We make farm machinery for small growers and sell it through dealers, who also repair it. They are asking for a battery-powered six-rotor drone that sprays crops on plots too small, wet or steep for a tractor.

1. It carries 16 kg of spray liquid (16 litres) in its own tank. Take-off mass stays under 50 kg.
2. It flies on our stock battery: 44.4 V, 22 Ah, 550 A, 6 kg, 150 x 235 x 87 mm high, with a handle at one end and its power socket on one side. The battery is changed without tools.
3. Fully loaded, it hovers for at least 8 minutes. Full thrust is at least 1.7 times the loaded weight.
4. It sprays at least 4 litres a minute. The pilot can change droplet size in flight without changing the dose. Nothing drips once spraying stops.
5. The tank still empties in steady flight with the nose 8 degrees down.
6. One person packs it without tools to fit a 1.5 x 1.5 m pickup bed, under a cover 750 mm high.
7. On its feet, everything else clears the ground by 50 mm. It survives a landing shock of three times its loaded weight.
8. It works in dust, light rain, fertiliser and pesticide, from 0 to 40 °C, and is rinsed after use.
9. The pilot sees ahead by video, also at dusk, and can tell from the ground which way it points.
10. A dealer replaces a motor, blade or spray head with hand tools and no soldering.
11. We plan 500 a year. It is a middle-priced product: cost matters, but not before reliability in the field.
12. We have lathes, mills, saws, a laser cutter, and assembly and test benches. Our suppliers cover castings, forgings, extrusions, composites, plastic and rubber mouldings, hollow tanks, sheet metal, circuit boards and finishing.

## Design

**What the load asks of six rotors**

I budget 23 kg empty with the battery, so 39 kg loaded, or 383 N. Each rotor carries 64 N in hover.

- Arms: the power unit is rated for 150 N, which I use as the load case.
- Landing: three times 383 N on four legs is 287 N each.
- Spray: 4 L/min, shared between the heads.

**Choices that fix the layout**

| Question | Chosen | Rejected, and why |
|---|---|---|
| Propeller | 30 inch (762 mm) | 33 inch (838 mm) overlaps, as the closest motors stand 830 mm apart. 24 inch needs about 25% more hover current, leaving some 8 minutes and no reserve |
| Fold | Sideways, about upright pins | Downward: the arm reaches 517 mm past its pivot, so from 550 mm up it would hang 33 mm off the ground |
| Atomiser | Spinning discs | Pressure nozzles: changing droplet size by pressure also changes the dose |
| Battery | On the tank, loaded from the rear | On the hub: hands go in among the propellers, and the electronics lose their place |
| Arm tube | 7075, 35 x 1.2 mm | Carbon saves about 0.7 kg over six arms, under 2% of the loaded mass, at a higher price |

Two plates 44 mm apart form the hub and clamp the arm roots between them. The hub is longer than wide, so the corner arms start 30 mm further out and all six arms use the same tubes and folds. Neighbouring tips pass at least 68 mm apart. The tank hangs between the four legs, with the pump beneath it.

**Arms that fold and still fly stiffly**

At the edge of the hub's clamp the arm sees 150 N x 0.687 m = 103 N·m. The tube's section modulus is 1,041 mm³, giving 99 MPa, or 42 in hover. Beside the limit screw's hole, inside the clamp, even three times that holds in 7075-T6: 297 MPa against a yield of about 500, and 127 in hover against a fatigue strength of about 160. The cross bolts lie level, on the neutral axis of this bending.

Each fold is two cast sockets on a 6 mm pin. A fluted collar screws onto the inner socket (M45 x 1.5), and its 45-degree cone draws the outer socket's shoulder after it until the faces bear. An O-ring seals the thread and brakes the collar. Unscrewed, the collar slides clear along the outer socket.

A 5 N·m hand grip gives roughly 5 / (0.15 x 0.045) = 740 N of preload. Tipping about the edge of the face, that holds at most 740 x 0.0215 = 16 N·m. Hover brings 64 x 0.458 = 29 N·m, less about 8 from the outer arm's weight. The collar therefore carries part of the bending itself, and most of it at full throttle, which brings 132 x 0.458 = 60 N·m, less the same 8. Play and strength of this joint must be tested at that load. Should it work loose, the arm could swing in flight, so it must get a catch, released by hand, that stops it turning back. This need is missed: it has to be worked out how a catch holds the collar at whatever angle it comes tight, and how it clears the folding arms.

**Propeller and motor**

At 4,400 rpm a rotor gives 132 N for 4.4 N·m. Six give 792 N, or 2.07 times the loaded weight. Hover needs 4.4 x 64/132 = 2.1 N·m against the motor's rated 3.4. Full throttle exceeds that rating but not the 5.7 N·m peak, so it is for short bursts.

The motor drives directly, with no gearbox. At 120 rpm per volt, 4.4 N·m takes about 55 A plus losses, within the 80 A controller. The lower of two 6901 bearings takes the thrust against a shoulder in the motor base. A wave washer preloads both.

Each blade folds on a smooth 12 mm steel pin held by plates above and below. I estimate its pull at top speed at 2.4 kN. Across the pin the eye has 109 mm², so the nylon there sees 22 MPa. The notch at the bore, bending by thrust and fatigue in moist nylon come on top: they must be worked out, and blades spun beyond top speed, before release.

**From tank to droplets**

The floor falls 10 degrees toward a sump at the rear, more than the 8 degrees of nose-down flight. A strainer feeds a bought diaphragm pump (5 L/min, 3.5 bar), then a flowmeter and four heads.

Each head has a check valve that opens at 0.5 bar and a 1.3 mm orifice. With 3 bar left across it, four pass 4 x 0.6 x 1.33 mm² x 24.5 m/s, about 4.7 L/min. Pump output sets the dose and disc speed sets the droplets.

**Legs**

A 22 x 1.5 mm leg leans 20 degrees. The landing load acts 169 mm out from the socket's mouth: 287 N x 0.169 m = 49 N·m, or 105 MPa in 7075. One leg taking the whole shock would see 420, still under its yield.

**Materials and processes at 500 a year**

| Pieces | Material | Process and what it asks |
|---|---|---|
| Arm tubes, legs | Aluminium 7075-T6 | Sawn, chamfered, drilled in jigs |
| Skids, drop rods | Aluminium 6061-T6 | The same |
| Hub plates, deck | Aluminium 6061-T6 | Laser-cut, flat |
| Arm seats, bands, tube clamps, leg blocks | Aluminium 6061-T6 | Lengths of extrusion: one constant section |
| Fold and leg sockets, motor bases, bells, controller housings | Aluminium A380 | Die-cast with draft; close fits machined |
| Lock collars, spacers, spray-head bodies | Aluminium 6061-T6 | Turned |
| Blade plates; blade pins | 7075-T6; stainless 304 | Cut and reamed; turned |
| Blades, rod brackets, skid tees, shrouds, discs | PA6-GF30 | Injection moulded |
| Canopy, lower shell, nose | ASA | Injection moulded, even walls |
| Tank; cap | HDPE; PP | Rotationally moulded; injection moulded |
| Boots; seals | EPDM; foam | Moulded; cut |

Stators, magnets, bearings, controllers, pump, spray motors, sensors, connectors and screws are bought.

**Leads and hoses**

Two heavy leads run from the battery plug to a distribution board in the hub, with one keyed outlet per arm. Each arm's leads pass the fold in one sleeve, beside the pivot, with spare length coiled in the outer tube. Connectors inside that tube part the power unit from the arm. One of its two power connectors is reversed, so it can't be plugged in backwards. Hoses follow the front legs and the arms outside. The compass stands on a mast on one arm, away from the hub's heavy currents.

**Building and mending**

Arms are built complete, laid on the lower plate and plugged in. The lower shell, upper plate and legs follow. The fitted-out tank is lifted between the legs, then come the electronics, canopy, propellers and battery.

To replace a motor, the dealer takes off the lamp, any spray head with its bracket and the screw that keeps the unit upright, loosens the clamp, slides the power unit out and unplugs it. With the arm tube out of the way, four screws from below free the motor from its controller, into which it plugs. Spray heads have their own plug and a push-in hose. Blades come off with the upper blade plate.

**Check against the brief**

1. 16 kg payload, under 50 kg: met at 39 kg on budget. The empty mass is to be weighed; even 26 kg still passes, at 42 kg loaded. Tank volume: to be tested by filling.
2. Battery: met. One strap buckle and one plug, then it lifts over a low lip and slides out to the rear.
3. Thrust: 2.07 times by calculation, or 1.9 at 42 kg, against 1.7. Hot air and a low battery take some off, so it is to be measured. Hover: I estimate 110 A, so 85% of 22 Ah lasts 10 minutes, or 9 at 42 kg. To be tested.
4. Flow: 4.7 L/min calculated, to be tested with the pump. Separate dose and droplet control: met. Drips: the valves hold back far more than the tank's static head, but the drops left below them and on the discs are to be tested.
5. Emptying: met, but for a puddle about 2 mm deep, some 10 ml, ahead of the strainer.
6. Packing: met. With arms folded 95 degrees it is about 1.3 m across and 658 mm high. Each collar takes ten turns, which is slow. Without its battery it weighs up to about 20 kg to lift.
7. Clearance: not shown yet. Drawn are 58 mm under the pump's motor, or 53 mm with the skids' foam crushed until the tees touch the ground. The sag of full tank and legs is to be measured; above 3 mm, the legs must grow. Landing: the legs pass; cast sockets, nylon tees, the tank's clamps and its lugs are to be tested.
8. Dust, rain, chemicals, rinsing and 0 to 40 °C: to be tested, with a cold battery and with hot motors.
9. View: met in layout, with a nose camera between two lamps; their range at dusk is to be tested. Heading: to be tested by day. At dusk the nose lamps show only from ahead, and six arm lights of one colour would tell nothing from behind or from the sides. So the lights are red on the two left arms, green on the two right and white on the two rear, left and right being the aircraft's own. Each colour faces 2 x 60 = 120 degrees, and the three close the circle: met in layout, with their range to be tested too. It takes three kinds of lamp board.
10. Repair: met. Screws, plugs and a push-in hose part all three; blades are replaced in weighed pairs.
11. Price: not costed; quotes for 500 a year are needed. Reliability: field trials must show it.
12. Processes: met, as the table asks only for our own machines and suppliers.

Two more hazards must go, and both needs are missed. No fuse protects the rotor circuits, as none was to open in flight; but a shorted arm is lost anyway, so each outlet must get a fuse that only a short opens, and that does so before the battery's own protection cuts off all six rotors; its rating, above 80 A, has to be worked out from the currents and times at which that protection trips, and room found for six on the distribution board. Pulling the battery plug, under the propellers, is the only hard stop: the radio receiver must get its own stop line to all six speed controllers, bypassing the flight controller, and a lost signal must not trip it. To be worked out are a stop input on the controllers and a circuit in which one damaged lead can't stop all six. The model below still lacks the fuses, the stop line and the collars' catches, and I won't release it until all three are in.

One more point stays open. At full throttle the battery plug carries about 355 A: above its continuous 250 A, below its 500 A peak. Its maker must say how long it bears that, and the flight controller must limit full throttle to that time.

design.py (build123d, millimetres) builds the pieces and their assembly, and ends with product, the parts list, where each made piece names the folder of its shop programs. Its other words: bodies: what moves as one, the first standing still; joins: how the copies of a body hold; joints: a tree, each at 0 in the pose drawn; stops: copies that meet at the end of a range; couples: gears, screws, belts and cables; cables: drawn only; order: each copy with the way it comes from, and how far; show: about six seconds of the product at work; carries: the load of its use; yearly: how many are made in a year; spec: the ratings, loads, sizes and flows of such a product; drives: what moves each axis; tools: tool points with their payload; balances: it walks, flies, swims or balances. Part 1 of 4:

FILE: design.py
"""Six-rotor crop sprayer with folding arms, a 16 litre tank and four spinning-disc spray heads."""

import functools
import math
from typing import NamedTuple

from build123d import *


UP, DOWN = (Align.CENTER, Align.CENTER, Align.MIN), (Align.CENTER, Align.CENTER, Align.MAX)
PITCH = {3: 0.5, 4: 0.7, 5: 0.8, 6: 1}  # ISO metric coarse
CLEAR = {3: 3.4, 4: 4.5, 5: 5.5, 6: 6.6}
EDGE_BREAK = 0.3  # on turned edges that a hand meets
PLUS_X, MINUS_X, PLUS_Y, MINUS_Y, PLUS_Z, MINUS_Z = (1, 0, 0), (-1, 0, 0), (0, 1, 0), (0, -1, 0), (0, 0, 1), (0, 0, -1)


def sin(angle):
    return math.sin(math.radians(angle))


def cos(angle):
    return math.cos(math.radians(angle))


def tan(angle):
    return math.tan(math.radians(angle))


def polar(radius, angle):
    return radius * cos(angle), radius * sin(angle)


def corners(x, y):
    return [(x, y), (-x, y), (-x, -y), (x, -y)]


class Bore(NamedTuple):
    """A hole from its mouth. kind: "plain", "reamed", "tapped" (through) or "blind" (tapped, and drilled two pitches deeper)."""

    at: tuple
    along: tuple
    d: float
    depth: float
    kind: str = "plain"


# ---- Layout. Arm sizes: x from the hub's centre along a side arm, z from the tube's axis.
ARM_Z = 550
ARMS = range(6)  # seen from ahead, as are the sides in later comments unless they say otherwise: right, right rear, left rear, left, left front, right front
ARM_STEP = 60
CORNER_SHIFT = 30  # the hub is longer than wide, so front and rear arms start further out
ROTOR_ANGLES = [91, -15, 12, 80, -18, 35]
SPRAY_ARMS = [0, 3, 4, 5]
MAST_ARM = 1
LAMP_BOARDS = {"Lamp board red": (0, 5), "Lamp board green": (3, 4), "Lamp board white": (1, 2)}  # red on the aircraft's own left, which is +x
MOTOR_X = 815
FOLD_X = 357

# ---- Hub, with z from the arms' axes
HUB_HALF_WIDTH, HUB_HALF_LENGTH, HUB_CORNER_R = 137, 160, 25
PLATE = 2
HUB_GAP = 44  # between the plates
PLATE_IN, PLATE_OUT = HUB_GAP / 2, HUB_GAP / 2 + PLATE
LOWER_INSET, UPPER_INSET = 4, 5
HUB_OPENING = (124, 126, 20)  # width, length, corner radius; the distribution board lifts out through it
PLATE_SCALLOP = (80, 36, 10)  # at nose and tail
DECK = (160, 156, 12)
DECK_SLOT_X, DECK_SLOT = 48, (64, 14)
DECK_POSTS = corners(71, 41)
CANOPY_POSTS = corners(128, 92)
POST = 10
POST_SCREW_Z = 10
POST_BORES = [Bore((0, 0, s * PLATE_IN), (0, 0, -s), 3, 7.5, "blind") for s in (1, -1)] + [Bore((POST / 2, 0, POST_SCREW_Z), MINUS_X, 3, POST, "tapped")]
MAIN_LEAD_X, MAIN_LEAD_D, MAIN_LEAD_HOLE, MAIN_PAD_HOLE = 12, 11, 17, 7.5  # the 4 AWG battery leads come up through grommets that grip them
SERVICE_Y, SERVICE_HOLE = 92, 16  # for the pump's and the sensors' leads

SHELL_WALL = 2.5
SHELL_CORNER_R, ROOT_R = 1.5, 0.8  # inside the shells, and at the roots of bosses
CANOPY_DRAFT, CANOPY_EDGE_R = 2, 13
SEAL_T, SEAL_SQUEEZE = 3, 1  # closed-cell foam
CANOPY_RIM_Z = SEAL_T - SEAL_SQUEEZE - PLATE_OUT
CANOPY_ROOF = [  # y; height and half width of the spine; height of the shoulder at x = 105 and at x = 150
    (-175, 36, 50, 32, 30), (-120, 54, 56, 43, 39), (-60, 64, 64, 51, 44), (0, 68, 68, 55, 47),
    (60, 66, 68, 53, 45), (120, 55, 62, 44, 40), (175, 36, 50, 32, 30)]
SCOOP_X, SCOOP_Z = 130, 41
SCOOP_FLOOR, SCOOP_FLARE = (42, 62), 30  # half sizes of the dish over each side arm; its walls' lean
BOOT_R, BOOT_FLANGE_R, BOOT_DEPTH, BOOT_FLANGE, BOOT_FLANGE_LEAN = 21.5, 28, 8, 3, 1
NOTCH_LEAN = 4  # the sides of the canopy's notches, behind the boots' flanges; its mould shuts along them
NOSE_Z, NOSE = 4, (92, 32, 25)  # width, height, depth
NOSE_WALL, NOSE_LAMP_X, NOSE_SCREW_X, NOSE_WINDOW, NOSE_BOSS = 2, 31, 15.5, 14, 6.5
NOSE_XS, NOSE_LEAD_HOLE = (-NOSE_LAMP_X, 0, NOSE_LAMP_X), 9
NOSE_HUMP_WIDTH, NOSE_HUMP = 44, 4  # over the camera
NOSE_SOCKET_Y, NOSE_SOCKET = -106, (16, 12, 7)  # it lies open on the upper plate as soon as the canopy is lifted
NOSE_GASKET_T, NOSE_GAP = 1.5, 1  # the bosses keep this gap, into which the foam is squeezed
CANOPY_BORES = [Bore((math.copysign(HUB_HALF_WIDTH, x), y, POST_SCREW_Z), (-math.copysign(1, x), 0, 0), CLEAR[3], 6) for x, y in CANOPY_POSTS]
CANOPY_BORES += [Bore((x, -HUB_HALF_LENGTH, NOSE_Z), PLUS_Y, d, 6) for xs, d in ((NOSE_XS, NOSE_LEAD_HOLE), ((-NOSE_SCREW_X, NOSE_SCREW_X), CLEAR[3]))
                 for x in xs]
TRAY_DEPTH, TRAY_DRAFT = 10, 30  # lower shell
TRAY_BOSSES = [(0, 147), (0, -147), *corners(52, 46)]  # a driver reaches them past the upper plate
TRAY_WINDOW, TRAY_LEAD_WINDOW = (47, 48, 5), (52, 26, 12)

BOARD_T, BOARD_APOTHEM, BOARD_LIFT = 3.2, 55, 6  # distribution board
BOARD_Z = -PLATE_IN + BOARD_LIFT
BOARD_SCREWS = [polar(54, a) for a in (30, 150, 210, 330)]
OUTLET_R, OUTLET_PITCH, OUTLET_PIN, OUTLET_BODY = 42, 10.9, 3.8, (24.6, 20.8, 10.4)  # XT90 sockets; the body from its pins outward
PUMP_PLUG, COMMAND_PLUG, MODULE_PLUG, NOSE_PLUG = (0, -46), (-36, -21), (36, -21), (-30, -4)
DISC_PLUGS = dict(zip(SPRAY_ARMS, [(x, -18) for x in (18, -18, -6, 6)]))
PORTS = {"power": (-1, -30), "float": (-1, -20), 4: (-1, -10), "command": (-1, 0), 3: (-1, 10), 2: (-1, 20), "radio": (-1, 30),  # the flight controller's
         "meter": (1, -20), 5: (1, -10), 0: (1, 10), 1: (1, 20), "compass": (1, 30)}  # sockets, as side and y; a number is an arm's

# ---- Arms
TUBE_D, TUBE_WALL = 35, 1.2
SLIP, LEAD_IN = 0.15, 0.5  # an open clamp or socket is so much wider than its tube, whose ends are chamfered
TUBE_SEAT_R = (TUBE_D + SLIP) / 2
SEAT_X, SEAT_LENGTH, SEAT_WALL = 88, 40, 4
SEAT_SCREW_Y, SEAT_PILLAR, SEAT_SCREWS = 22, 8, (8, 32)
SEAT_CLOSE_HOLE = 4.1  # the screws on the unslit side fit closely in both plates, and so aim the arm
SLIT = 2
SEAT_BORES = [Bore((-SEAT_SCREW_Y, s * PLATE_IN, z), (0, -s, 0), 4, 10, "blind") for z in SEAT_SCREWS for s in (1, -1)]
SEAT_BORES += [Bore((SEAT_SCREW_Y, PLATE_IN, z), MINUS_Y, CLEAR[4], PLATE_IN) for z in SEAT_SCREWS]
SEAT_BORES += [Bore((SEAT_SCREW_Y, -PLATE_IN, z), PLUS_Y, 4, PLATE_IN - SLIT / 2, "tapped") for z in SEAT_SCREWS]
SEAT_TOP = TUBE_D / 2 + SEAT_WALL
SEAT_BORES += [Bore((0, SEAT_TOP, SEAT_LENGTH / 2), MINUS_Y, 4, SEAT_WALL + 0.5, "tapped")]
CLIP_XS, CLIP_EYE_Z = (207, 580), -26
STOW_RING_BORE, STOW_RING_CORD = 70, 4  # a rubber ring hangs on each arm, and is stretched over the next one when they are folded
LOOM_D, LOOM_R, LOOM_BUNG_X, LOOM_BUNG_T = 11, 9.5, SEAT_X + 8, 8  # an arm's leads lie in one sleeve, under the cross bolts
LINK_HALF, LINK_NOSE, BULLET_D, LINK_D = 16, 8, 9, 8  # plugs and sockets that hang in a lead
PUMP_LINK_D = 10  # the pump's carries the battery's voltage, and fits neither sensor beside it
LINK_X, BULLET_AT, SIGNAL_AT = 755, (6, -2), (0, 9)  # those of the power unit lie in the tube, and reach past the clamp's inner end

FOLD_RANGE, FOLD_OFFSET = 105, 12  # the pivot lies inside the collar, beside the leads
FOLD_PIN_D, FOLD_PIN_LENGTH, KNUCKLE_R, KNUCKLE_HALF, KNUCKLE_PLAY, KNUCKLE_POCKET = 6, 30, 7, 10, 0.3, 9.7  # they alone carry an unlocked arm
KNUCKLE_DRAFT = 0.7
KNUCKLE_CORING = (16, 14, 3)  # width, length and corner radius of the recess behind the middle knuckle
FOLD_BUSH_D, FOLD_BUSH_BORE = 8, FOLD_PIN_D - 0.02  # the bush is tight on the pin, so that an arm stays where it is swung (3 N m or more)
FOLD_BUSH_OUTSIDE, FOLD_BUSH_LENGTH, FOLD_BUSH_LEAD_IN = FOLD_BUSH_D + 0.03, 2 * KNUCKLE_HALF - KNUCKLE_PLAY, 0.3
# The collar is a union nut: it screws onto the inner socket, and its cone draws the outer socket's shoulder after it until the two faces bear
SLEEVE_D, FOLD_THREAD, FOLD_PITCH, FOLD_THREAD_LENGTH, FOLD_FLANGE_D = 40, 45, 1.5, 17, 51
JOINT_D, JOINT_LENGTH = 43, 16  # the outer socket's head, with a shoulder of 45 degrees behind it
FOLD_SEAL_CORD, FOLD_SEAL_ROOT_D, FOLD_GROOVE = 2, 42.2, (-21.7, -19)  # the O-ring seals the thread and brakes the collar against shaking loose
FOLD_WAY_D, FOLD_WAY_FLAT, FOLD_WAY_R, FOLD_END_WALL = 31, 2.3, 1.5, 10.5  # the way for the loom, with a rounded mouth
INNER_LENGTH, INNER_FLOOR, OUTER_LENGTH, OUTER_FLOOR, FLANGE_BACK, FLANGE_FRONT = 54.5, 14, 87, 23, 27.5, 24.5
INNER_SKIN = [(SLEEVE_D / 2 - LEAD_IN, -INNER_LENGTH), (SLEEVE_D / 2, LEAD_IN - INNER_LENGTH), (SLEEVE_D / 2, -FLANGE_BACK), (FOLD_FLANGE_D / 2, -FLANGE_BACK),
              (FOLD_FLANGE_D / 2, -FLANGE_FRONT), (FOLD_THREAD / 2, -FLANGE_FRONT), (FOLD_THREAD / 2, FOLD_GROOVE[0]),
              *[(FOLD_SEAL_ROOT_D / 2, z) for z in FOLD_GROOVE], (FOLD_THREAD / 2, FOLD_GROOVE[1]), (FOLD_THREAD / 2, -1), (FOLD_THREAD / 2 - 1, 0)]
OUTER_SKIN = [(SLEEVE_D / 2 - LEAD_IN, -OUTER_LENGTH), (SLEEVE_D / 2, LEAD_IN - OUTER_LENGTH), (SLEEVE_D / 2, -JOINT_LENGTH - (JOINT_D - SLEEVE_D) / 2),
              (JOINT_D / 2, -JOINT_LENGTH), (JOINT_D / 2, 0)]
BAND_LENGTH, BAND_D, BAND_FLATS, BAND_LUG, BAND_SCREW_Z = 27, 44, 43, 5, -26
BAND_XS = (FOLD_X - INNER_LENGTH + BAND_LENGTH / 2, FOLD_X + OUTER_LENGTH - BAND_LENGTH / 2)  # middles of the two bands and of their cross bolts
BAND_BORES = [Bore((s * BAND_FLATS / 2, 0, 0), (-s, 0, 0), 4.2, 4) for s in (1, -1)]
BAND_BORES += [Bore((-SLIT / 2 - BAND_LUG, BAND_SCREW_Z, 0), PLUS_X, CLEAR[3], BAND_LUG + 1),
               Bore((SLIT / 2 + BAND_LUG, BAND_SCREW_Z, 0), MINUS_X, 3, BAND_LUG, "tapped")]
COLLAR_D, COLLAR_NECK_D, COLLAR_LENGTH, COLLAR_GRIP, COLLAR_REACH = 51, 47.5, 44.5, 33, 23  # the last: how far its mouth reaches over the inner socket
COLLAR_SKIRT_BORE, COLLAR_THREAD, COLLAR_BORE, COLLAR_LIP_BORE = 45.4, (8, 26), 43.4, 40.3
COLLAR_FLUTES, FLUTE_D, FLUTE_DEPTH, FLUTE_START = 16, 8, 1, 6
COLLAR_X = FOLD_X - COLLAR_REACH
COLLAR_TRAVEL = BAND_XS[1] - BAND_LENGTH / 2 - COLLAR_X - COLLAR_LENGTH
COLLAR_SKIN = [(COLLAR_D / 2 - 0.5, 0), (COLLAR_D / 2, 0.5), (COLLAR_D / 2, COLLAR_GRIP), (COLLAR_NECK_D / 2, COLLAR_GRIP + 2),
               (COLLAR_NECK_D / 2, COLLAR_LENGTH - 1), (COLLAR_NECK_D / 2 - 1, COLLAR_LENGTH)]
COLLAR_INSIDE = [(COLLAR_SKIRT_BORE / 2 + 0.6, 0), (COLLAR_SKIRT_BORE / 2, 1), (COLLAR_SKIRT_BORE / 2, COLLAR_THREAD[0]),
                 *[(FOLD_THREAD / 2, z) for z in COLLAR_THREAD], (COLLAR_BORE / 2, COLLAR_THREAD[1]),
                 *[(d / 2, COLLAR_REACH + JOINT_LENGTH + (JOINT_D - d) / 2) for d in (COLLAR_BORE, COLLAR_LIP_BORE)], (COLLAR_LIP_BORE / 2, COLLAR_LENGTH)]
ARM_END_X, LAMP_X, CLOCK_X = 855, 860, MOTOR_X - 32
TUBE_END_X, LEAD_HOLE_X, LEAD_HOLE = 839, 846, 14  # the leads enter the tube at its mouth, so the power unit slides on with them
INNER_TUBE_LENGTH = FOLD_X - INNER_FLOOR - SEAT_X
OUTER_TUBE_X = FOLD_X + OUTER_FLOOR
OUTER_TUBE_LENGTH = TUBE_END_X - OUTER_TUBE_X


def cross_bores(across, z, d=4.2, depth=5):
    """A bolt's hole through both walls of a tube or socket."""
    return [Bore((s * across / 2, 0, z), (-s, 0, 0), d, depth) for s in (1, -1)]


INNER_TUBE_BORES = cross_bores(TUBE_D, BAND_XS[0] - SEAT_X) + [Bore((0, TUBE_D / 2, SEAT_LENGTH / 2), MINUS_Y, 4.2, 5)]
OUTER_TUBE_BORES = cross_bores(TUBE_D, BAND_XS[1] - OUTER_TUBE_X) + cross_bores(TUBE_D, CLOCK_X - OUTER_TUBE_X, 3.2)[:1]
INNER_SOCKET_BORES = cross_bores(SLEEVE_D, BAND_XS[0] - FOLD_X) + [Bore((FOLD_OFFSET, FOLD_THREAD / 2, 0), MINUS_Y, FOLD_PIN_D - 0.02, FOLD_THREAD, "reamed")]
OUTER_SOCKET_BORES = cross_bores(SLEEVE_D, FOLD_X - BAND_XS[1]) + [Bore((FOLD_OFFSET, KNUCKLE_HALF, 0), MINUS_Y, FOLD_BUSH_D, 2 * KNUCKLE_HALF, "reamed")]

# ---- Power unit, with x from the motor's axis
CLAMP_LENGTH, CLAMP_D, CLAMP_TOP, CLAMP_FLANGE = 80, 42, 22, 6
CLAMP_LUG, CLAMP_BOTTOM, CLAMP_LUG_START, CLAMP_SCREW_Z, CLAMP_SCREWS = 7, -33, -30, -27, (-24, 24)
CLAMP_SLOT, CLAMP_SLOT_FLOOR = 8, 14.5  # the slots let a driver reach the motor's screws
LUG_Y = (SLIT + CLAMP_LUG) / 2
ESC_WIDTH, ESC_FROM, ESC_TO, ESC_HUMP_TO, ESC_WALL, ESC_DRAFT = 46, -78, 41, -51, 2.5, 2
ESC_BOTTOM, ESC_TOP, ESC_HUMP_TOP = CLAMP_TOP + PLATE, 41, 57
MOTOR_SCREW_X, MOTOR_SCREW_Y = 20, 18
MOTOR_SCREWS = corners(MOTOR_SCREW_X, MOTOR_SCREW_Y)
LID_SCREWS = [(-46, s * MOTOR_SCREW_Y) for s in (1, -1)]
# The motor plugs into its controller as it is set down on the housing's pilot: three sleeved pins stand in its base
PHASE_R, PHASE_ANGLES, PHASE_SLEEVE, PHASE_HOLE, PHASE_PIN_D, PHASE_PIN_LENGTH = 23, (160, 180, 200), 5.5, 6.5, 4, 10
PHASE_HOLES = [polar(PHASE_R, a) for a in PHASE_ANGLES]
PILOT_D, PILOT_BORE, PILOT_HEIGHT = 23.8, 19.5, 2
BRACKET_SCREWS = [(16.5, LUG_Y), (-16.5, -LUG_Y)]
CLAMP_BORES = [Bore((y, CLAMP_TOP, x), MINUS_Y, CLEAR[3], CLAMP_FLANGE + 1) for x, y in MOTOR_SCREWS]
CLAMP_BORES += [Bore((0, CLAMP_TOP, LEAD_HOLE_X - MOTOR_X), MINUS_Y, LEAD_HOLE, 10)]
CLAMP_BORES += [Bore((-SLIT / 2 - CLAMP_LUG, CLAMP_SCREW_Z, x), PLUS_X, CLEAR[4], CLAMP_LUG + 1) for x in CLAMP_SCREWS]
CLAMP_BORES += [Bore((SLIT / 2 + CLAMP_LUG, CLAMP_SCREW_Z, x), MINUS_X, 4, CLAMP_LUG, "tapped") for x in CLAMP_SCREWS]
CLAMP_BORES += [Bore((y, CLAMP_BOTTOM, x), PLUS_Y, 3, 8, "blind") for x, y in BRACKET_SCREWS]
CLAMP_BORES += [Bore((s * LUG_Y, CLAMP_SCREW_Z, CLAMP_LENGTH / 2), MINUS_Z, 3, 7, "blind") for s in (1, -1)]
CLAMP_BORES += [b for x in (-7, 7, MOTOR_X - CLOCK_X) for b in cross_bores(CLAMP_D, x, 3)] + cross_bores(CLAMP_D, CLOCK_X - MOTOR_X, 3)[1:]
CLAMP_BORES += [Bore((CLAMP_D / 2, 0, CLOCK_X - MOTOR_X), MINUS_X, 3, 4, "tapped")]  # its screw keeps the motor upright on the tube
ESC_BORES = [Bore((x, y, ESC_TOP), MINUS_Z, CLEAR[3], ESC_TOP - ESC_BOTTOM) for x, y in MOTOR_SCREWS]
ESC_BORES += [Bore((x, y, ESC_BOTTOM), PLUS_Z, 3, 8, "blind") for x, y in LID_SCREWS]
ESC_BORES += [Bore((x, y, ESC_TOP), MINUS_Z, PHASE_HOLE, ESC_WALL + 1) for x, y in PHASE_HOLES]
LENS_D, LENS_LENGTH, LENS_TAB, LENS_RIBS = 39, 19, 3, 12
LENS_NOTCH, LENS_NOTCH_ANGLE = 3.4, -35  # the spray head's lead leaves the arm here; on the rear arms it is a drain
LAMP_BOARD_D, LAMP_BOARD_T, LAMP_LEAD_Y = 34.6, 1.6, -9

SHAFT_D, BEARING_D, BEARING_W = 12, 24, 6  # 6901, on an h5 shaft: the bell draws out by hand once its screw is off
BEARING_ZS = (45.5, 61)
STATOR_D, STATOR_BORE, STATOR_Z, STATOR_H, STATOR_SLOTS = 83, 32, 49, 18, 36
STATOR_TOP = STATOR_Z + STATOR_H
BASE_D, BASE_TOP = 70, 46
BASE_SKIN = [(BASE_D / 2 - EDGE_BREAK, ESC_TOP), (BASE_D / 2, ESC_TOP + EDGE_BREAK), (BASE_D / 2, BASE_TOP - EDGE_BREAK), (BASE_D / 2 - EDGE_BREAK, BASE_TOP),
             (18, BASE_TOP), (18, STATOR_Z), (STATOR_BORE / 2 - 0.02, STATOR_Z),
             (STATOR_BORE / 2 - 0.02, STATOR_TOP - 0.5), (STATOR_BORE / 2 - 0.52, STATOR_TOP)]
# The lower bearing is pressed in (M7) and takes the thrust; the upper one slides (H7) on a wave washer, which preloads both
BEARING_SEAT, BEARING_SLIDE, WAVE_HEIGHT, WAVE_T, WAVE_SQUEEZE = (BEARING_D - 0.01) / 2, (BEARING_D + 0.02) / 2, 1, 0.3, 0.3
BEARING_SPRING_Z = BEARING_ZS[1] - WAVE_HEIGHT
BASE_BORE = [(BEARING_SLIDE + 0.4, STATOR_TOP), (BEARING_SLIDE, STATOR_TOP - 0.4), (BEARING_SLIDE, BEARING_SPRING_Z), (10.5, BEARING_SPRING_Z),
             (10.5, BEARING_ZS[0] + BEARING_W), (BEARING_SEAT, BEARING_ZS[0] + BEARING_W), (BEARING_SEAT, ESC_TOP + 0.5), (BEARING_SEAT + 0.5, ESC_TOP)]
BASE_BORES = [Bore((x, y, ESC_TOP), PLUS_Z, 3, BASE_TOP - ESC_TOP, "tapped") for x, y in MOTOR_SCREWS]
BASE_BORES += [Bore((x, y, ESC_TOP), PLUS_Z, PHASE_SLEEVE, BASE_TOP - ESC_TOP) for x, y in PHASE_HOLES]
MOTOR_D, RING_BORE, RING_Z, RING_TOP, MAGNETS, MAGNET_T = 94, 90, 47, 72, 42, 3
BELL_RIM, BELL_WEB, BELL_TOP = 77, 76.5, 83
BELL_VENTS, VENT_CUTTER, VENT_REACH, BELL_VENT_Z, BELL_VENT_HEIGHT = 18, 14, 42, 73.2, 2  # sawn in from outside, as far as that radius
# The ring is pressed, with retaining compound, on an unbroken spigot under the vents; it grips harder as it warms
SPIGOT_R, SPIGOT_BORE_R, SPIGOT_FOOT = RING_BORE / 2 + 0.04, 43, STATOR_TOP + 0.3
BELL_OUTLINE = [(SHAFT_D / 2, STATOR_TOP), (7.75, STATOR_TOP), (7.8, 69), (9.2, 71), (9.6, BELL_WEB), (15.5, BELL_WEB), (16, 78.5), (30, 78),
                (SPIGOT_BORE_R - 0.3, 75.4), (SPIGOT_BORE_R, SPIGOT_FOOT), (SPIGOT_R - 0.3, SPIGOT_FOOT), (SPIGOT_R, SPIGOT_FOOT + 0.3),
                (SPIGOT_R, RING_TOP), (MOTOR_D / 2, RING_TOP), (MOTOR_D / 2, BELL_RIM - 1), (MOTOR_D / 2 - 1.5, BELL_RIM), (30, 80.5), (17, 82),
                (17, BELL_TOP), (SHAFT_D / 2, BELL_TOP)]
SHAFT_HEAD_D, SHAFT_HEAD = 15, 3  # the head is the propeller's pilot
SHAFT_END = BEARING_ZS[0] + 0.3  # it stops short, so that its screw clamps bell, inner rings and spacer together
SHAFT_WASHER_T, SHAFT_DISH_D, SHAFT_DISH = 2, 13, 1  # a heavy washer bridges the bore; the screw (3 N m) turns in a dish of the housing
SHAFT_WASHER_Z = BEARING_ZS[0] - SHAFT_WASHER_T
BEARING_SPACER_D, BEARING_SPACER_BORE, BEARING_SPACER_Z = 15, 12.1, BEARING_ZS[0] + BEARING_W
SHAFT_SKIN = [(SHAFT_D / 2 - 0.5, SHAFT_END), (SHAFT_D / 2, SHAFT_END + 0.5), (SHAFT_D / 2, STATOR_TOP), (SHAFT_D / 2 + 0.02, STATOR_TOP + 0.5),
              (SHAFT_D / 2 + 0.02, BELL_TOP),
              (SHAFT_HEAD_D / 2 - 0.03, BELL_TOP), (SHAFT_HEAD_D / 2 - 0.03, BELL_TOP + SHAFT_HEAD - 0.5), (SHAFT_HEAD_D / 2 - 0.53, BELL_TOP + SHAFT_HEAD)]
SHAFT_BORE = Bore((0, 0, SHAFT_END), PLUS_Z, 5, 11, "blind")
PROP_SCREWS = [polar(11.5, a) for a in (45, 135, 225, 315)]
BELL_BORES = [Bore((x, y, BELL_TOP), MINUS_Z, 3, BELL_TOP - BELL_WEB, "tapped") for x, y in PROP_SCREWS]
PROP_PIVOT, PROP_PLATE_R, PROP_HUB_D, PROP_LOWER_T, PROP_UPPER_T = 31, 12, 32, 6, 4
BLADE_ROOT_D, BLADE_ROOT_T, BLADE_WASHER_T, BLADE_DROOP = 30, 7, 1, 8
BLADE_CORING, BLADE_WEB = (9.3, 12), 3.8  # a groove in each face of the eye, between hub and rim
BLADE_FORWARD, BLADE_BACK = 117, 111  # a blade folds until it meets the spacer
PROP_GAP = BLADE_ROOT_T + 2 * BLADE_WASHER_T + WAVE_HEIGHT  # a wave washer sets each blade's friction, 0.3 N m
PROP_FLOOR = BELL_TOP + PROP_LOWER_T
BLADE_Z = PROP_FLOOR + BLADE_WASHER_T + BLADE_ROOT_T / 2
PROP_TOP = PROP_FLOOR + PROP_GAP + PROP_UPPER_T
# A blade pulls 2.4 kN at top speed. It turns on a smooth steel pin that both plates carry; its bolt is tightened hard on the pin's end
BLADE_PIN_D, BLADE_PIN_HEAD_D, BLADE_PIN_HEAD, BLADE_BORE, PIN_WASHER_T = 12, 15, 1.2, 12.1, 1.6
BLADE_PIN_SKIN = [(BLADE_PIN_HEAD_D / 2, BELL_TOP - BLADE_PIN_HEAD), (BLADE_PIN_HEAD_D / 2, BELL_TOP), (BLADE_PIN_D / 2 + 0.02, BELL_TOP),
                  (BLADE_PIN_D / 2 + 0.02, PROP_FLOOR - 0.5), (BLADE_PIN_D / 2 - 0.02, PROP_FLOOR), (BLADE_PIN_D / 2 - 0.02, PROP_TOP - LEAD_IN),
                  (BLADE_PIN_D / 2 - 0.02 - LEAD_IN, PROP_TOP)]
BLADE_PIN_BORES = [Bore((0, 0, PROP_TOP), MINUS_Z, 6, 17), Bore((0, 0, PROP_TOP), MINUS_Z, 6 - PITCH[6], PROP_TOP - BELL_TOP + BLADE_PIN_HEAD)]


def pin_seats(thickness):
    return [Bore((s * PROP_PIVOT, 0, thickness), MINUS_Z, BLADE_PIN_D, thickness, "reamed") for s in (1, -1)]


PROP_UPPER_BORES = pin_seats(PROP_UPPER_T) + [Bore((x, y, PROP_UPPER_T), MINUS_Z, CLEAR[3], PROP_UPPER_T) for x, y in PROP_SCREWS]
PROP_LOWER_BORES = pin_seats(PROP_LOWER_T) + [Bore((0, 0, PROP_LOWER_T), MINUS_Z, SHAFT_HEAD_D, PROP_LOWER_T, "reamed")]
PROP_LOWER_BORES += [Bore((x, y, PROP_LOWER_T), MINUS_Z, CLEAR[3], PROP_LOWER_T) for x, y in PROP_SCREWS]
PROP_SPACER_D, PROP_SPACER_BORE = 30, 16
PROP_SPACER_BORES = [Bore((x, y, PROP_GAP), MINUS_Z, CLEAR[3], PROP_GAP) for x, y in PROP_SCREWS]
# Blades are weighed and paired within 0.05 g, and each bell is balanced to G6.3 with putty inside its spigot; no step names either
BLADE_ROWS = [  # from the pivot; chord; leading edge ahead of the pivot line; angle; thickness. 30 x 11 inch
    (7, 22, 10, 0, 5.4), (18, 28, 13, 2, 5.4), (36, 37, 15.5, 12, 5.1), (60, 55, 21, 19, 4.7), (85, 66, 25, 20, 4.5), (120, 63, 25, 17, 4.4),
    (170, 55, 23, 13, 4), (230, 45, 20, 10, 3.4), (285, 36, 16, 8.5, 2.7), (320, 29, 12.5, 7.5, 2.2), (340, 21, 8, 7, 1.9), (350, 12, 3, 7, 1.6)]
BLADE_EDGE = 0.9

# ---- Spray head, under the motor's axis
BRACKET, BRACKET_WALL = (47, 36, 24), 2.5
BRACKET_CORNER_R, BRACKET_SOCKET_R = 1.2, 1  # round its floor and the socket's root, and under the rod's chamfer
ROD_D, ROD_WALL, ROD_TOP, ROD_BOTTOM, ROD_BOLT_Z, ROD_SCREW_Z, ROD_LEAD_Z = 20, 1.5, CLAMP_BOTTOM - 3, -133, -50, -127, -85
ROD_LEAD_HOLE = 8
ROD_BORES = [Bore((0, s * ROD_D / 2, ROD_BOLT_Z), (0, -s, 0), 3.2, 4) for s in (1, -1)]
ROD_BORES += [Bore((ROD_D / 2, 0, ROD_SCREW_Z), MINUS_X, 3.2, 4), Bore((0, ROD_D / 2, ROD_LEAD_Z), MINUS_Y, ROD_LEAD_HOLE, 5)]
BRACKET_BORES = [Bore((0, s * BRACKET[1] / 2, ROD_BOLT_Z), (0, -s, 0), 3.2, 9) for s in (1, -1)]
HEAD_D, HEAD_TOP, HEAD_FLOOR, HEAD_BOTTOM, HEAD_THREAD, HEAD_PITCH, HEAD_THREAD_LENGTH = 43, -149, -170, -180, 36, 1, 7
HEAD_FINS, HEAD_GROOVE, HEAD_GROOVE_DEPTH = (-154, -158, -162, -166), 2, 2
HEAD_SKIN = [(HEAD_D / 2 - 1, HEAD_BOTTOM), (HEAD_D / 2, HEAD_BOTTOM + 1), (HEAD_D / 2, HEAD_TOP), (HEAD_THREAD / 2 - 1, HEAD_TOP),
             (HEAD_THREAD / 2 - 1, HEAD_TOP + 2),
             (HEAD_THREAD / 2, HEAD_TOP + 2), (HEAD_THREAD / 2, HEAD_TOP + HEAD_THREAD_LENGTH - 0.8), (HEAD_THREAD / 2 - 0.8, HEAD_TOP + HEAD_THREAD_LENGTH)]
SPRAY_MOTOR_D, SPRAY_MOTOR_LENGTH, HEAD_BORE, HEAD_SHAFT_HOLE = 28, 26, 29, 8
HEAD_SCREWS, FEED_R, FEED_Z, FEED_D = [(0, 8), (0, -8)], 7.5, -175, 2.5
FEED_FLAT, FEED_FLAT_WIDTH = HEAD_D / 2 - 0.8, 12  # the elbow seals on it
# A cartridge behind the elbow stays shut under 0.5 bar, so that no head drips or siphons, and its orifice shares the flow between the heads
VALVE_D, VALVE_LENGTH, VALVE_FLOOR, ORIFICE_D = 4, 7, 11.5, 1.3
HEAD_BORES = [Bore((x, y, HEAD_BOTTOM), PLUS_Z, CLEAR[3], HEAD_FLOOR - HEAD_BOTTOM) for x, y in HEAD_SCREWS]
HEAD_BORES += [Bore((-FEED_FLAT, 0, FEED_Z), PLUS_X, 5, 6, "blind"), Bore((-FEED_FLAT, 0, FEED_Z), PLUS_X, VALVE_D, VALVE_FLOOR, "reamed"),
               Bore((-FEED_FLAT, 0, FEED_Z), PLUS_X, FEED_D, FEED_FLAT - FEED_R),
               Bore((-FEED_R, 0, HEAD_BOTTOM), PLUS_Z, FEED_D, FEED_Z - HEAD_BOTTOM)]
CONE_SPIGOT_D = ROD_D - 2 * ROD_WALL - 0.1
CONE_SKIN = [(21, HEAD_TOP), (21, -140), (ROD_D / 2 + 1, ROD_BOTTOM), (CONE_SPIGOT_D / 2, ROD_BOTTOM), (CONE_SPIGOT_D / 2, -121.5),
             (CONE_SPIGOT_D / 2 - 0.5, -121)]
CONE_BORE = [(4, -121), (4, -139.5), (HEAD_THREAD / 2 - 3, -139.5), (HEAD_THREAD / 2, -141), (HEAD_THREAD / 2, HEAD_TOP)]
CONE_BORES = [Bore((CONE_SPIGOT_D / 2, 0, ROD_SCREW_Z), MINUS_X, 3, 5, "tapped")]
SHROUD_D, SHROUD_WALL, SHROUD_BOTTOM = 85, 2, -197
DISC_D, DISC_Z, DISC_RIBS, DISC_HUB_TOP, DISC_FLAT = 72, -199, 12, -193, 1.5

# ---- Landing gear. Leg sizes: z along the leg from the skid's axis, x outward.
SKID_X, SKID_LENGTH, LEG_Y, LEG_LEAN = 288, 510, 65, 20
LEG_D, LEG_WALL, SKID_WALL = 22, 1.5, 1
SKID_MOUTH_BREAK = 0.2  # inside its open ends
SLEEVE_FOAM_D, SLEEVE_FOAM_LENGTH, SLEEVE_FOAM_Y = 38, 160, 168
SKID_Z = SLEEVE_FOAM_D / 2
LEG_REACH = (ARM_Z - PLATE_OUT - SKID_Z) / cos(LEG_LEAN)  # up to the lower plate
LEG_TOP_X = SKID_X - LEG_REACH * sin(LEG_LEAN)
LEG_FOOT, LEG_LENGTH = LEG_D / 2, 519.5  # the leg stands on the skid
LEG_FITTING_D, LEG_BOLT_SEAT = 28, 15
TEE_RUN, TEE_HEIGHT, TEE_BOLT_Z = 44, 48, 33
LEG_SOCKET_FLANGE, LEG_SOCKET_T, LEG_SOCKET_LENGTH, LEG_SOCKET_BOLT, LEG_SOCKET_SCREW = 40, 7, 44, -30, 14.5
LEG_BLOCK_BOSS, LEG_BLOCK_WALL = 9, 1.6  # a block between the plates takes each leg's bending into both
LEG_SOCKET_FLOOR = LEG_FOOT + LEG_LENGTH - LEG_REACH
LEG_BORES = cross_bores(LEG_D, TEE_BOLT_Z) + [Bore((0, s * LEG_D / 2, LEG_REACH + LEG_SOCKET_BOLT), (0, -s, 0), 4.2, 5) for s in (1, -1)]
SKID_BORES = [b for s in (1, -1) for b in cross_bores(LEG_D, s * LEG_Y)]
PLUMB = (sin(LEG_LEAN), 0, cos(LEG_LEAN))  # upright, as the leaning socket sees it
LEG_SOCKET_BORES = [Bore((x * cos(LEG_LEAN), y, -x * sin(LEG_LEAN)), tuple(-v for v in PLUMB), 4, LEG_SOCKET_T, "tapped") for x,
                    y in corners(LEG_SOCKET_SCREW, LEG_SOCKET_SCREW)]
LEG_SOCKET_BORES += [Bore((0, s * LEG_BOLT_SEAT, LEG_SOCKET_BOLT), (0, -s, 0), 4.2, 6) for s in (1, -1)]

# ---- Tank, with z from the battery's bed
TANK_Z, TANK_WALL, TANK_R, TANK_FLOOR, TANK_SHOULDER = 350, 3, 22, -204, 15
NECK_LEAN, NECK_D, NECK_PITCH, NECK_HEIGHT, NECK_Y, DECK_START_Y = 14, 100, 3, 20, -200, -140
NECK_FOOT = (0, NECK_Y, (NECK_Y - DECK_START_Y) * tan(NECK_LEAN))
NECK_AXIS = (0, -sin(NECK_LEAN), cos(NECK_LEAN))
NECK_LIP, NECK_FUNNEL = 3, 7  # a narrow lip, which a hand can press into the gasket
NECK_BORE, NECK_MOUTH_D, NECK_FOOT_D, NECK_LIP_D, NECK_RELIEF = 82, 88, 94, 96, 5  # the neck is a ring that is spin-welded into the tank's mouth
NECK_SKIN = [(NECK_MOUTH_D / 2 - 0.6, -TANK_WALL), (NECK_MOUTH_D / 2 - 0.1, 0.5 - TANK_WALL), (NECK_MOUTH_D / 2 - 0.1, 0), (NECK_FOOT_D / 2, 0),
             (NECK_FOOT_D / 2, NECK_RELIEF),
             (NECK_D / 2, NECK_RELIEF), (NECK_D / 2, NECK_HEIGHT - 4.5), (NECK_LIP_D / 2, NECK_HEIGHT - 3), (NECK_LIP_D / 2, NECK_HEIGHT)]
NECK_INSIDE = [(NECK_LIP_D / 2 - NECK_LIP, NECK_HEIGHT), (NECK_BORE / 2, NECK_HEIGHT - NECK_FUNNEL), (NECK_BORE / 2, -TANK_WALL)]
# The floor falls from its front edge and from both sides to a sump, so that the tank runs dry when it flies nose down or banks
FLOOR_Y, FLOOR_FALL, SUMP_Z, SUMP_HALF, SUMP_FLARE = -131, 10, -228, 36, 20
BELLY = Plane((0, FLOOR_Y, TANK_FLOOR), x_dir=PLUS_X, z_dir=(0, sin(FLOOR_FALL), cos(FLOOR_FALL)))  # the falling floor, under which the pump hangs
TANK_FACETS = [  # a point of each facet and the way it faces; those that face +x have a twin on the left
    ((0, 0, TANK_SHOULDER), PLUS_Z), (NECK_FOOT, NECK_AXIS),
    ((0, 0, SUMP_Z), MINUS_Z), (tuple(BELLY.origin), tuple(-BELLY.z_dir)), ((SUMP_HALF, 0, SUMP_Z), (sin(SUMP_FLARE), 0, -cos(SUMP_FLARE))),
    ((160, 0, 0), PLUS_X), ((138, 0, TANK_SHOULDER), (70, 0, 22)), ((160, 0, -88), (116, 0, -50)),
    ((0, -282, -35), (0, -127, -98)), ((0, -184, -162), (0, -42, -52)), ((60, -274, -33), (68, -55, -27)), ((76, -200, -21), (40, -42, 70)),
    ((0, 175, 0), PLUS_Y), ((0, 122, 0), (0, 45, 30)), ((0, 175, -150), (0, 1, -0.8)),
    ((160, 100, 0), (1, 1, 0))]  # the rear balances the neck's overhang
BED_HALF, BED_FLARE = 86, 50  # the trough that the battery lies in
LUG_TOP, LUG_HALF_LENGTH, LUG_REACH, LUG_R = -85, 58, 188, 6
TANK_LUG_FACETS = [((0, 0, LUG_TOP), PLUS_Z), ((LUG_REACH, 0, 0), PLUS_X), ((120, 0, 0), MINUS_X), ((LUG_REACH, 0, LUG_TOP - 20), (22, 0, -35)),
                   ((LUG_REACH, LUG_HALF_LENGTH - 2, 0), (1, 20, 0)), ((LUG_REACH, 2 - LUG_HALF_LENGTH, 0), (1, -20, 0))]
# Each screw goes into a closed polyethylene boss whose flange is spin-welded to the tank, so that no thread or crimp leads through the wall
INSERT_HOLE, INSERT_FLANGE, INSERT_HEAD, INSERT_DEPTH = 11, 18, 2, 13.5
BAR, BAR_SCREW_YS = 12, (-35, 0, 35)
BAR_Z = TANK_Z + LUG_TOP + INSERT_HEAD + BAR / 2
TANK_CLAMP_REACH, TANK_CLAMP_LENGTH, TANK_CLAMP_EAR = 22, 22, 4
TANK_CLAMP_AT = (BAR_Z - SKID_Z + TANK_CLAMP_REACH * sin(LEG_LEAN)) / cos(LEG_LEAN)
BAR_X = SKID_X - TANK_CLAMP_AT * sin(LEG_LEAN) - TANK_CLAMP_REACH * cos(LEG_LEAN)
BAR_HALF = LEG_Y - SLIT / 2 - TANK_CLAMP_EAR
BAR_BORES = [Bore((0, s * BAR_HALF, 0), (0, -s, 0), 5, 12, "blind") for s in (1, -1)] + [Bore((0, y, BAR / 2), MINUS_Z, CLEAR[5], BAR) for y in BAR_SCREW_YS]
TANK_SCREWS = [(s * BAR_X, y) for s in (1, -1) for y in BAR_SCREW_YS]
TANK_CLAMP_BORES = [Bore((-TANK_CLAMP_REACH, SLIT / 2 + TANK_CLAMP_EAR, 0), MINUS_Y, CLEAR[5], SLIT + 2 * TANK_CLAMP_EAR)]
BED_SCREWS = corners(38, 95)
STRAP_X, STRAP_Y, STRAP_WIDTH, STRAP_T = 116, -25, 20, 1.5
PUMP_Y, PUMP_Z, PUMP_PORT_Y = 8, -41, 26  # the head's face, the shaft and the ports, from the falling floor's front edge
PUMP_SCREWS = [(x, PUMP_Y + 68 + y) for x, y in corners(36, 30)]
PUMP_PLATE_T, METER_AT = 3, (78, PUMP_PORT_Y, PUMP_Z)
METER_SCREWS = [(METER_AT[0], METER_AT[1] + s * 16) for s in (1, -1)]
PUMP_PLATE_BORES = [Bore((x, y, PUMP_PLATE_T), MINUS_Z, 3, PUMP_PLATE_T, "tapped") for x, y in METER_SCREWS]
# Strainer and float switch screw into two welded bungs in the sump from outside; the strainer is the drain plug too
DRAIN_AT, FLOAT_AT, DRAIN_D = (0, 32), (0, 78), 16
BUNG_HOLE, BUNG_FLANGE, BUNG_HEIGHT, BUNG_THREAD, BUNG_PITCH = 32, 42, 8, 26.4, 1.8  # G 3/4
FITTING_FLATS, FITTING_HEXAGON = 32, 7
FITTING_FOOT = -BUNG_HEIGHT - FITTING_HEXAGON
INSERT_BORES = [Bore((x, y, 0), MINUS_Z, INSERT_HOLE, 5) for x, y in BED_SCREWS]
INSERT_BORES += [Bore((s * STRAP_X, STRAP_Y, TANK_SHOULDER), MINUS_Z, INSERT_HOLE, 5) for s in (1, -1)]
INSERT_BORES += [Bore((x, y, LUG_TOP), MINUS_Z, INSERT_HOLE, 5) for x, y in TANK_SCREWS]
INSERT_BORES += [Bore(tuple(BELLY.from_local_coords(at)), tuple(BELLY.z_dir), INSERT_HOLE, 5) for at in PUMP_SCREWS]
BUNG_BORES = [Bore((*at, SUMP_Z), PLUS_Z, BUNG_HOLE, 5) for at in (DRAIN_AT, FLOAT_AT)]
CAP_D, CAP_HEIGHT, CAP_WALL, CAP_FLUTES, CAP_SKIRT = 120, 21, 2.5, 12, 3
GASKET_BORE, GASKET_T, GASKET_SQUEEZE = 84, 3, 1  # closed-cell foam, which lies in a groove behind the cap's thread and stays there
CAP_BEAD_R, CAP_RUNOUT, VENT_D, VENT_Z = 48.3, 4.5, 5, 6
CAP_THREAD = [(NECK_D / 2, 0), (NECK_D / 2, -GASKET_T), (CAP_BEAD_R, -GASKET_T), (CAP_BEAD_R, -CAP_RUNOUT), (NECK_D / 2, -CAP_RUNOUT),
              (NECK_D / 2, CAP_WALL - CAP_HEIGHT)]
CAP_SEAT = NECK_HEIGHT + GASKET_T - GASKET_SQUEEZE  # under the cap's top, along the neck
BATTERY, BATTERY_FOOT = (150, 235, 83), 4
BED_BEND_R, BED_LIPS = 2, (150, 80)  # the lips' bends, and their lengths at the sides and the ends
BED_LIP_HEIGHTS = (14, 12, 14, 14)  # the battery slides in over the rear one by its handle, and drops behind it
BATTERY_HANDLE = (100, 30, 12)  # width, reach, thickness
BED_HALVES = (BATTERY[0] / 2 + 0.5, BATTERY[1] / 2 + 0.5)  # inside the lips
BATTERY_Z = INSERT_HEAD + PLATE + BATTERY_FOOT
BATTERY_PLUG_AT = (-BATTERY[0] / 2, 20, BATTERY_Z + 62)
BATTERY_SOCKET, BATTERY_PLUG = (14, 34, 14), (35, 44, 20)  # QS12

# ---- Mast, on the right rear arm
MAST_X, MAST_D, MAST_FOOT, MAST_TOP = 260, 10, 27, 88
# A cross screw through each of the mast's spigots clocks it, so that the compass points to the nose on every aircraft
MAST_SPIGOT_D, MAST_SPIGOT, MAST_BOSS, PUCK_HUB, MAST_SCREW_IN = 8, 8.5, 12, 8, 4
MAST_SHOULDER, MAST_TURN = MAST_TOP - PUCK_HUB, -ARM_STEP * MAST_ARM
MAST_SPIGOT_R = MAST_SPIGOT_D / 2 - 0.025
MAST_SKIN = [(MAST_SPIGOT_R - LEAD_IN, MAST_FOOT - MAST_SPIGOT), (MAST_SPIGOT_R, MAST_FOOT - MAST_SPIGOT + LEAD_IN), (MAST_SPIGOT_R, MAST_FOOT),
             (MAST_D / 2, MAST_FOOT), (MAST_D / 2, MAST_SHOULDER), (MAST_SPIGOT_R, MAST_SHOULDER), (MAST_SPIGOT_R, MAST_SHOULDER + MAST_SPIGOT - LEAD_IN),
             (MAST_SPIGOT_R - LEAD_IN, MAST_SHOULDER + MAST_SPIGOT)]
MAST_SCREWS = [(90, MAST_FOOT - MAST_SCREW_IN), (90 + MAST_TURN, MAST_SHOULDER + MAST_SCREW_IN)]  # angle from the arm, and z
MAST_BORES = [Bore((*polar(MAST_SPIGOT_R, a), z), (*polar(-1, a), 0), 3, MAST_SPIGOT_D, "tapped") for a, z in MAST_SCREWS]
MAST_CLAMP_LENGTH, MAST_CLAMP_SCREW_Z = 28, -24
MAST_CLAMP_BORES = [Bore((0, MAST_FOOT, 0), MINUS_Y, MAST_SPIGOT_D, MAST_FOOT - TUBE_D / 2 + 1, "reamed"),
                    Bore((MAST_BOSS / 2, MAST_SCREWS[0][1], 0), MINUS_X, 3.1, 3),
                    Bore((-SLIT / 2 - BAND_LUG, MAST_CLAMP_SCREW_Z, 0), PLUS_X, CLEAR[3], BAND_LUG + 1),
                    Bore((SLIT / 2 + BAND_LUG, MAST_CLAMP_SCREW_Z, 0), MINUS_X, 3, BAND_LUG, "tapped")]


# ---- Features that many pieces share
def drill(bores):
    for b in bores:
        with Locations(Plane(b.at, z_dir=b.along)):
            Cylinder(b.d / 2, b.depth, align=UP, mode=Mode.SUBTRACT)
            if b.kind == "blind":
                Cylinder((b.d - PITCH[b.d]) / 2, b.depth + 2 * PITCH[b.d], align=UP, mode=Mode.SUBTRACT)


def turned(outline, mode=Mode.ADD):
    """Revolves (radius, z) corners about z."""
    with BuildSketch(Plane.XZ) as half:
        Polygon(*outline, align=None)
    revolve(half.sketch, Axis.Z, mode=mode)


def solid_of(skin):
    """Closes a turned skin along its axis."""
    return [(0, skin[0][1]), *skin, (0, skin[-1][1])]


def drafted(width, length, radius, z0, z1, draft, at=(0, 0), mode=Mode.ADD):
    """A block with round corners that narrows from z0 to z1."""
    lean = abs(z1 - z0) * tan(draft)
    with BuildSketch(Plane.XY.offset(z0)) as foot:
        with Locations(at):
            RectangleRounded(width, length, radius)
    with BuildSketch(Plane.XY.offset(z1)) as top:
        with Locations(at):
            RectangleRounded(width - 2 * lean, length - 2 * lean, radius - lean)
    loft([foot.sketch, top.sketch], ruled=True, mode=mode)


def tapered(d, z0, z1, draft=1.0, at=(0, 0), mode=Mode.ADD):
    """A boss or core pin, d across at z0, that narrows toward z1."""
    with Locations(Plane((*at, z0), z_dir=(0, 0, z1 - z0))):
        Cone(d / 2, d / 2 - abs(z1 - z0) * tan(draft), abs(z1 - z0), align=UP, mode=mode)


def edges_at(piece, z):
    """The edges that lie level at a height."""
    return piece.edges().filter_by(Plane.XY).filter_by_position(Axis.Z, z - 0.01, z + 0.01)


def tube(d, wall, start, length, bores, lead_in=0.0):
    with BuildPart() as piece:
        with BuildSketch(Plane.XY.offset(start)):
            Circle(d / 2)
            Circle(d / 2 - wall, mode=Mode.SUBTRACT)
        extrude(amount=length)
        if lead_in:
            chamfer(piece.edges().filter_by(GeomType.CIRCLE).group_by(SortBy.RADIUS)[-1], lead_in)
        drill(bores)
    return piece.part

def holes(d, places):
    with Locations(*places):
        Circle(d / 2, mode=Mode.SUBTRACT)


def pinch_lugs(lug, top, bottom):
    """A ridge under a ring, which the slit parts into two lugs."""
    with Locations((0, (top + bottom) / 2)):
        RectangleRounded(SLIT + 2 * lug, top - bottom, 1.5)


def slit(angle):
    """A saw cut from the bore outward, all along the piece."""
    with Locations(Rot(0, 0, angle)):
        Box(40, SLIT, 200, align=(Align.MIN, Align.CENTER, Align.CENTER), mode=Mode.SUBTRACT)


# ---- Hub
def arm_frame(k):
    """Arm k as the hub sees it."""
    return Rot(0, 0, ARM_STEP * k) * Pos(CORNER_SHIFT if k % 3 else 0, 0, 0)


SEAT_HOLES, SEAT_CLOSE_HOLES = ([tuple((arm_frame(k) * Pos(SEAT_X + x, s * SEAT_SCREW_Y)).position)[:2] for k in ARMS for x in SEAT_SCREWS] for s in (1, -1))
LIMIT_HOLES = [tuple((arm_frame(k) * Pos(SEAT_X + SEAT_LENGTH / 2, 0)).position)[:2] for k in ARMS]
LEG_TOPS = corners(LEG_TOP_X, LEG_Y)
LEG_SOCKET_HOLES = [(x + u, y + v) for x, y in LEG_TOPS for u, v in corners(LEG_SOCKET_SCREW, LEG_SOCKET_SCREW)]
MAIN_LEAD_HOLES = [(s * MAIN_LEAD_X, 0) for s in (1, -1)]
SERVICE_HOLES = [(0, s * SERVICE_Y) for s in (1, -1)]


def hub_plan(inset, z=0.0):
    """The hub's eight sides: nose, tail, and one square to each arm."""
    wide, long, corner = HUB_HALF_WIDTH - inset, HUB_HALF_LENGTH - inset, HUB_HALF_WIDTH + CORNER_SHIFT - inset
    side_y, nose_x = (corner - wide * cos(ARM_STEP)) / sin(ARM_STEP), (corner - long * sin(ARM_STEP)) / cos(ARM_STEP)
    rear = [(wide, side_y), (nose_x, long), (-nose_x, long), (-wide, side_y)]
    with BuildSketch(Plane.XY.offset(z)) as plan:
        Polygon(*rear, *[(-x, -y) for x, y in rear], align=None)
        fillet(plan.vertices(), HUB_CORNER_R - inset)
    return plan.sketch


def make_lower_plate():
    with BuildPart() as plate:
        with BuildSketch():
            add(hub_plan(LOWER_INSET))
            holes(CLEAR[4], SEAT_HOLES + LEG_SOCKET_HOLES)
            holes(SEAT_CLOSE_HOLE, SEAT_CLOSE_HOLES)
            holes(CLEAR[3], DECK_POSTS + CANOPY_POSTS + TRAY_BOSSES)
            holes(4.2, BOARD_SCREWS)
            holes(MAIN_LEAD_HOLE, MAIN_LEAD_HOLES)
            holes(SERVICE_HOLE, SERVICE_HOLES)
        extrude(amount=PLATE)
    return plate.part


def make_upper_plate():
    with BuildPart() as plate:
        with BuildSketch():
            add(hub_plan(UPPER_INSET))
            RectangleRounded(*HUB_OPENING, mode=Mode.SUBTRACT)
            with Locations((0, HUB_HALF_LENGTH), (0, -HUB_HALF_LENGTH)):
                RectangleRounded(*PLATE_SCALLOP, mode=Mode.SUBTRACT)
            holes(CLEAR[4], SEAT_HOLES + LEG_SOCKET_HOLES)
            holes(SEAT_CLOSE_HOLE, SEAT_CLOSE_HOLES)
            holes(8, LIMIT_HOLES)
            holes(CLEAR[3], DECK_POSTS + CANOPY_POSTS)
        extrude(amount=PLATE)
    return plate.part


def make_deck():
    with BuildPart() as deck:
        with BuildSketch():
            RectangleRounded(*DECK)
            with Locations((DECK_SLOT_X, 0), (-DECK_SLOT_X, 0)):
                SlotOverall(*DECK_SLOT, rotation=90, mode=Mode.SUBTRACT)
            holes(CLEAR[3], DECK_POSTS)
        extrude(amount=PLATE)
    return deck.part


def make_hub_post():
    with BuildPart() as post:
        Box(POST, POST, HUB_GAP)
        drill(POST_BORES)
    return post.part


@functools.cache
def canopy_body(wall):
    """The canopy's outside, or with a wall the room in it: a spine from nose to tail, shoulders, and a dish over each side arm."""
    below, above = CANOPY_RIM_Z - (1 if wall else 0), 80
    with BuildPart() as roof:
        for y, spine, half, shoulder, edge in CANOPY_ROOF:
            right = [(half / 2, spine - 0.5), (half - 8, spine - 1.5), (half + 14, (spine + 3 * shoulder) / 4), (105, shoulder), (150, edge)]
            line = [(x, z - 1.04 * wall) for x, z in [*[(-x, z) for x, z in right[::-1]], (0, spine), *right]]
            with BuildSketch(Plane.XZ.offset(-y)):
                with BuildLine():
                    Spline(*line)
                    Polyline(line[-1], (150, -40), (-150, -40), line[0])
                make_face()
        loft()
    with BuildPart() as body:
        loft([hub_plan(wall + (z - CANOPY_RIM_Z) * tan(CANOPY_DRAFT), z) for z in (below, above)], ruled=True)
        add(roof.part, mode=Mode.INTERSECT)
        fillet(body.faces().sort_by(Axis.Z)[-1].edges(), CANOPY_EDGE_R - wall)
        for side in (1, -1):
            with BuildPart(mode=Mode.SUBTRACT) as dish:
                for z in (SCOOP_Z - wall, above):
                    grow = (z - SCOOP_Z) * tan(SCOOP_FLARE) + wall / cos(SCOOP_FLARE)
                    with BuildSketch(Plane.XY.offset(z)):
                        with Locations((side * SCOOP_X, 0)):
                            RectangleRounded(2 * (SCOOP_FLOOR[0] + grow), 2 * (SCOOP_FLOOR[1] + grow), SCOOP_FLOOR[0] - 4 + grow)
                loft(ruled=True)
                fillet(dish.faces().sort_by(Axis.Z)[0].edges(), 12 + wall)
            fillet(body.edges(Select.NEW), SHELL_CORNER_R + SHELL_WALL - wall)
    return body.part


def boot_plan(radius, lean, x=0):
    """An arch over the tube that stands on the seal."""
    (side, shoulder), foot = polar(radius, lean), radius / cos(lean) + HUB_GAP * tan(lean)
    with BuildSketch(Plane.YZ.offset(x)) as arch:
        with BuildLine():
            ThreePointArc((side, shoulder), (0, radius), (-side, shoulder))
            Polyline((-side, shoulder), (-foot, -HUB_GAP), (foot, -HUB_GAP), (side, shoulder))
        make_face()
    return arch.sketch


def canopy_notches():
    with BuildPart() as notch:
        extrude(boot_plan(BOOT_R, NOTCH_LEAN, HUB_HALF_WIDTH - 10), HUB_HALF_WIDTH, dir=PLUS_X)
    return [arm_frame(k) * notch.part for k in ARMS]


def make_canopy(bores=CANOPY_BORES):
    with BuildPart() as canopy:
        add(canopy_body(0))
        add(canopy_body(SHELL_WALL), mode=Mode.SUBTRACT)
        add(canopy_notches(), mode=Mode.SUBTRACT)
        drill(bores)
    return canopy.part


def make_canopy_seal():
    with BuildPart() as seal:
        with BuildSketch():
            add(hub_plan(0))
            add(hub_plan(LOWER_INSET), mode=Mode.SUBTRACT)
        extrude(amount=SEAL_T)
    return seal.part


def make_lower_shell():
    floor = SHELL_WALL - TRAY_DEPTH
    with BuildPart() as tray:
        loft([hub_plan(0), hub_plan(TRAY_DEPTH * tan(TRAY_DRAFT), -TRAY_DEPTH)], ruled=True)
        fillet(tray.faces().sort_by(Axis.Z)[0].edges(), 3)
        loft([hub_plan(SHELL_WALL), hub_plan(SHELL_WALL - floor * tan(TRAY_DRAFT), floor)], ruled=True, mode=Mode.SUBTRACT)
        fillet(edges_at(tray, floor), SHELL_CORNER_R)
        for at in TRAY_BOSSES:
            tapered(6.5, floor, 0, at=at)
            fillet(tray.edges(Select.LAST).group_by(Axis.Z)[0], ROOT_R)
            tapered(2.4, 0, floor - 0.8, 0.5, at, Mode.SUBTRACT)
        for at in LEG_TOPS:
            drafted(*TRAY_WINDOW, floor, -TRAY_DEPTH, 3, at, Mode.SUBTRACT)
        drafted(*TRAY_LEAD_WINDOW, floor, -TRAY_DEPTH, 3, mode=Mode.SUBTRACT)
        for at in SERVICE_HOLES:
            tapered(SERVICE_HOLE + 2, floor, -TRAY_DEPTH, 3, at, Mode.SUBTRACT)
    return tray.part


def make_root_boot():
    with BuildPart() as boot:
        extrude(boot_plan(BOOT_FLANGE_R, BOOT_FLANGE_LEAN), BOOT_FLANGE, dir=PLUS_X)
        chamfer(boot.faces().sort_by(Axis.X)[-1].edges(), 1.2)
        extrude(boot_plan(BOOT_R, NOTCH_LEAN), BOOT_DEPTH, dir=MINUS_X)
        split(bisect_by=Plane.XY.offset(-PLATE_IN))
        Cylinder(TUBE_D / 2 - 0.9, 4 * BOOT_DEPTH, rotation=(0, 90, 0), mode=Mode.SUBTRACT)  # it is stretched over the tube
    return boot.part


def nose_body(wall):
    width, height, depth = NOSE
    with BuildPart() as body:
        drafted(width - 2 * wall, height - 2 * wall, height / 2 - 0.5 - wall, 0, depth - wall, 2)
        fillet(edges_at(body, depth - wall), wall / 2 if wall else 2.5)
        with BuildPart() as hump:
            drafted(NOSE_HUMP_WIDTH - 2 * wall, height / 2 - 2 * wall, 7 - wall, 0, depth - wall - 3, 2, (0, height / 4 + NOSE_HUMP))
            if wall:
                fillet(edges_at(hump, depth - wall - 3), wall / 2)
    return body.part
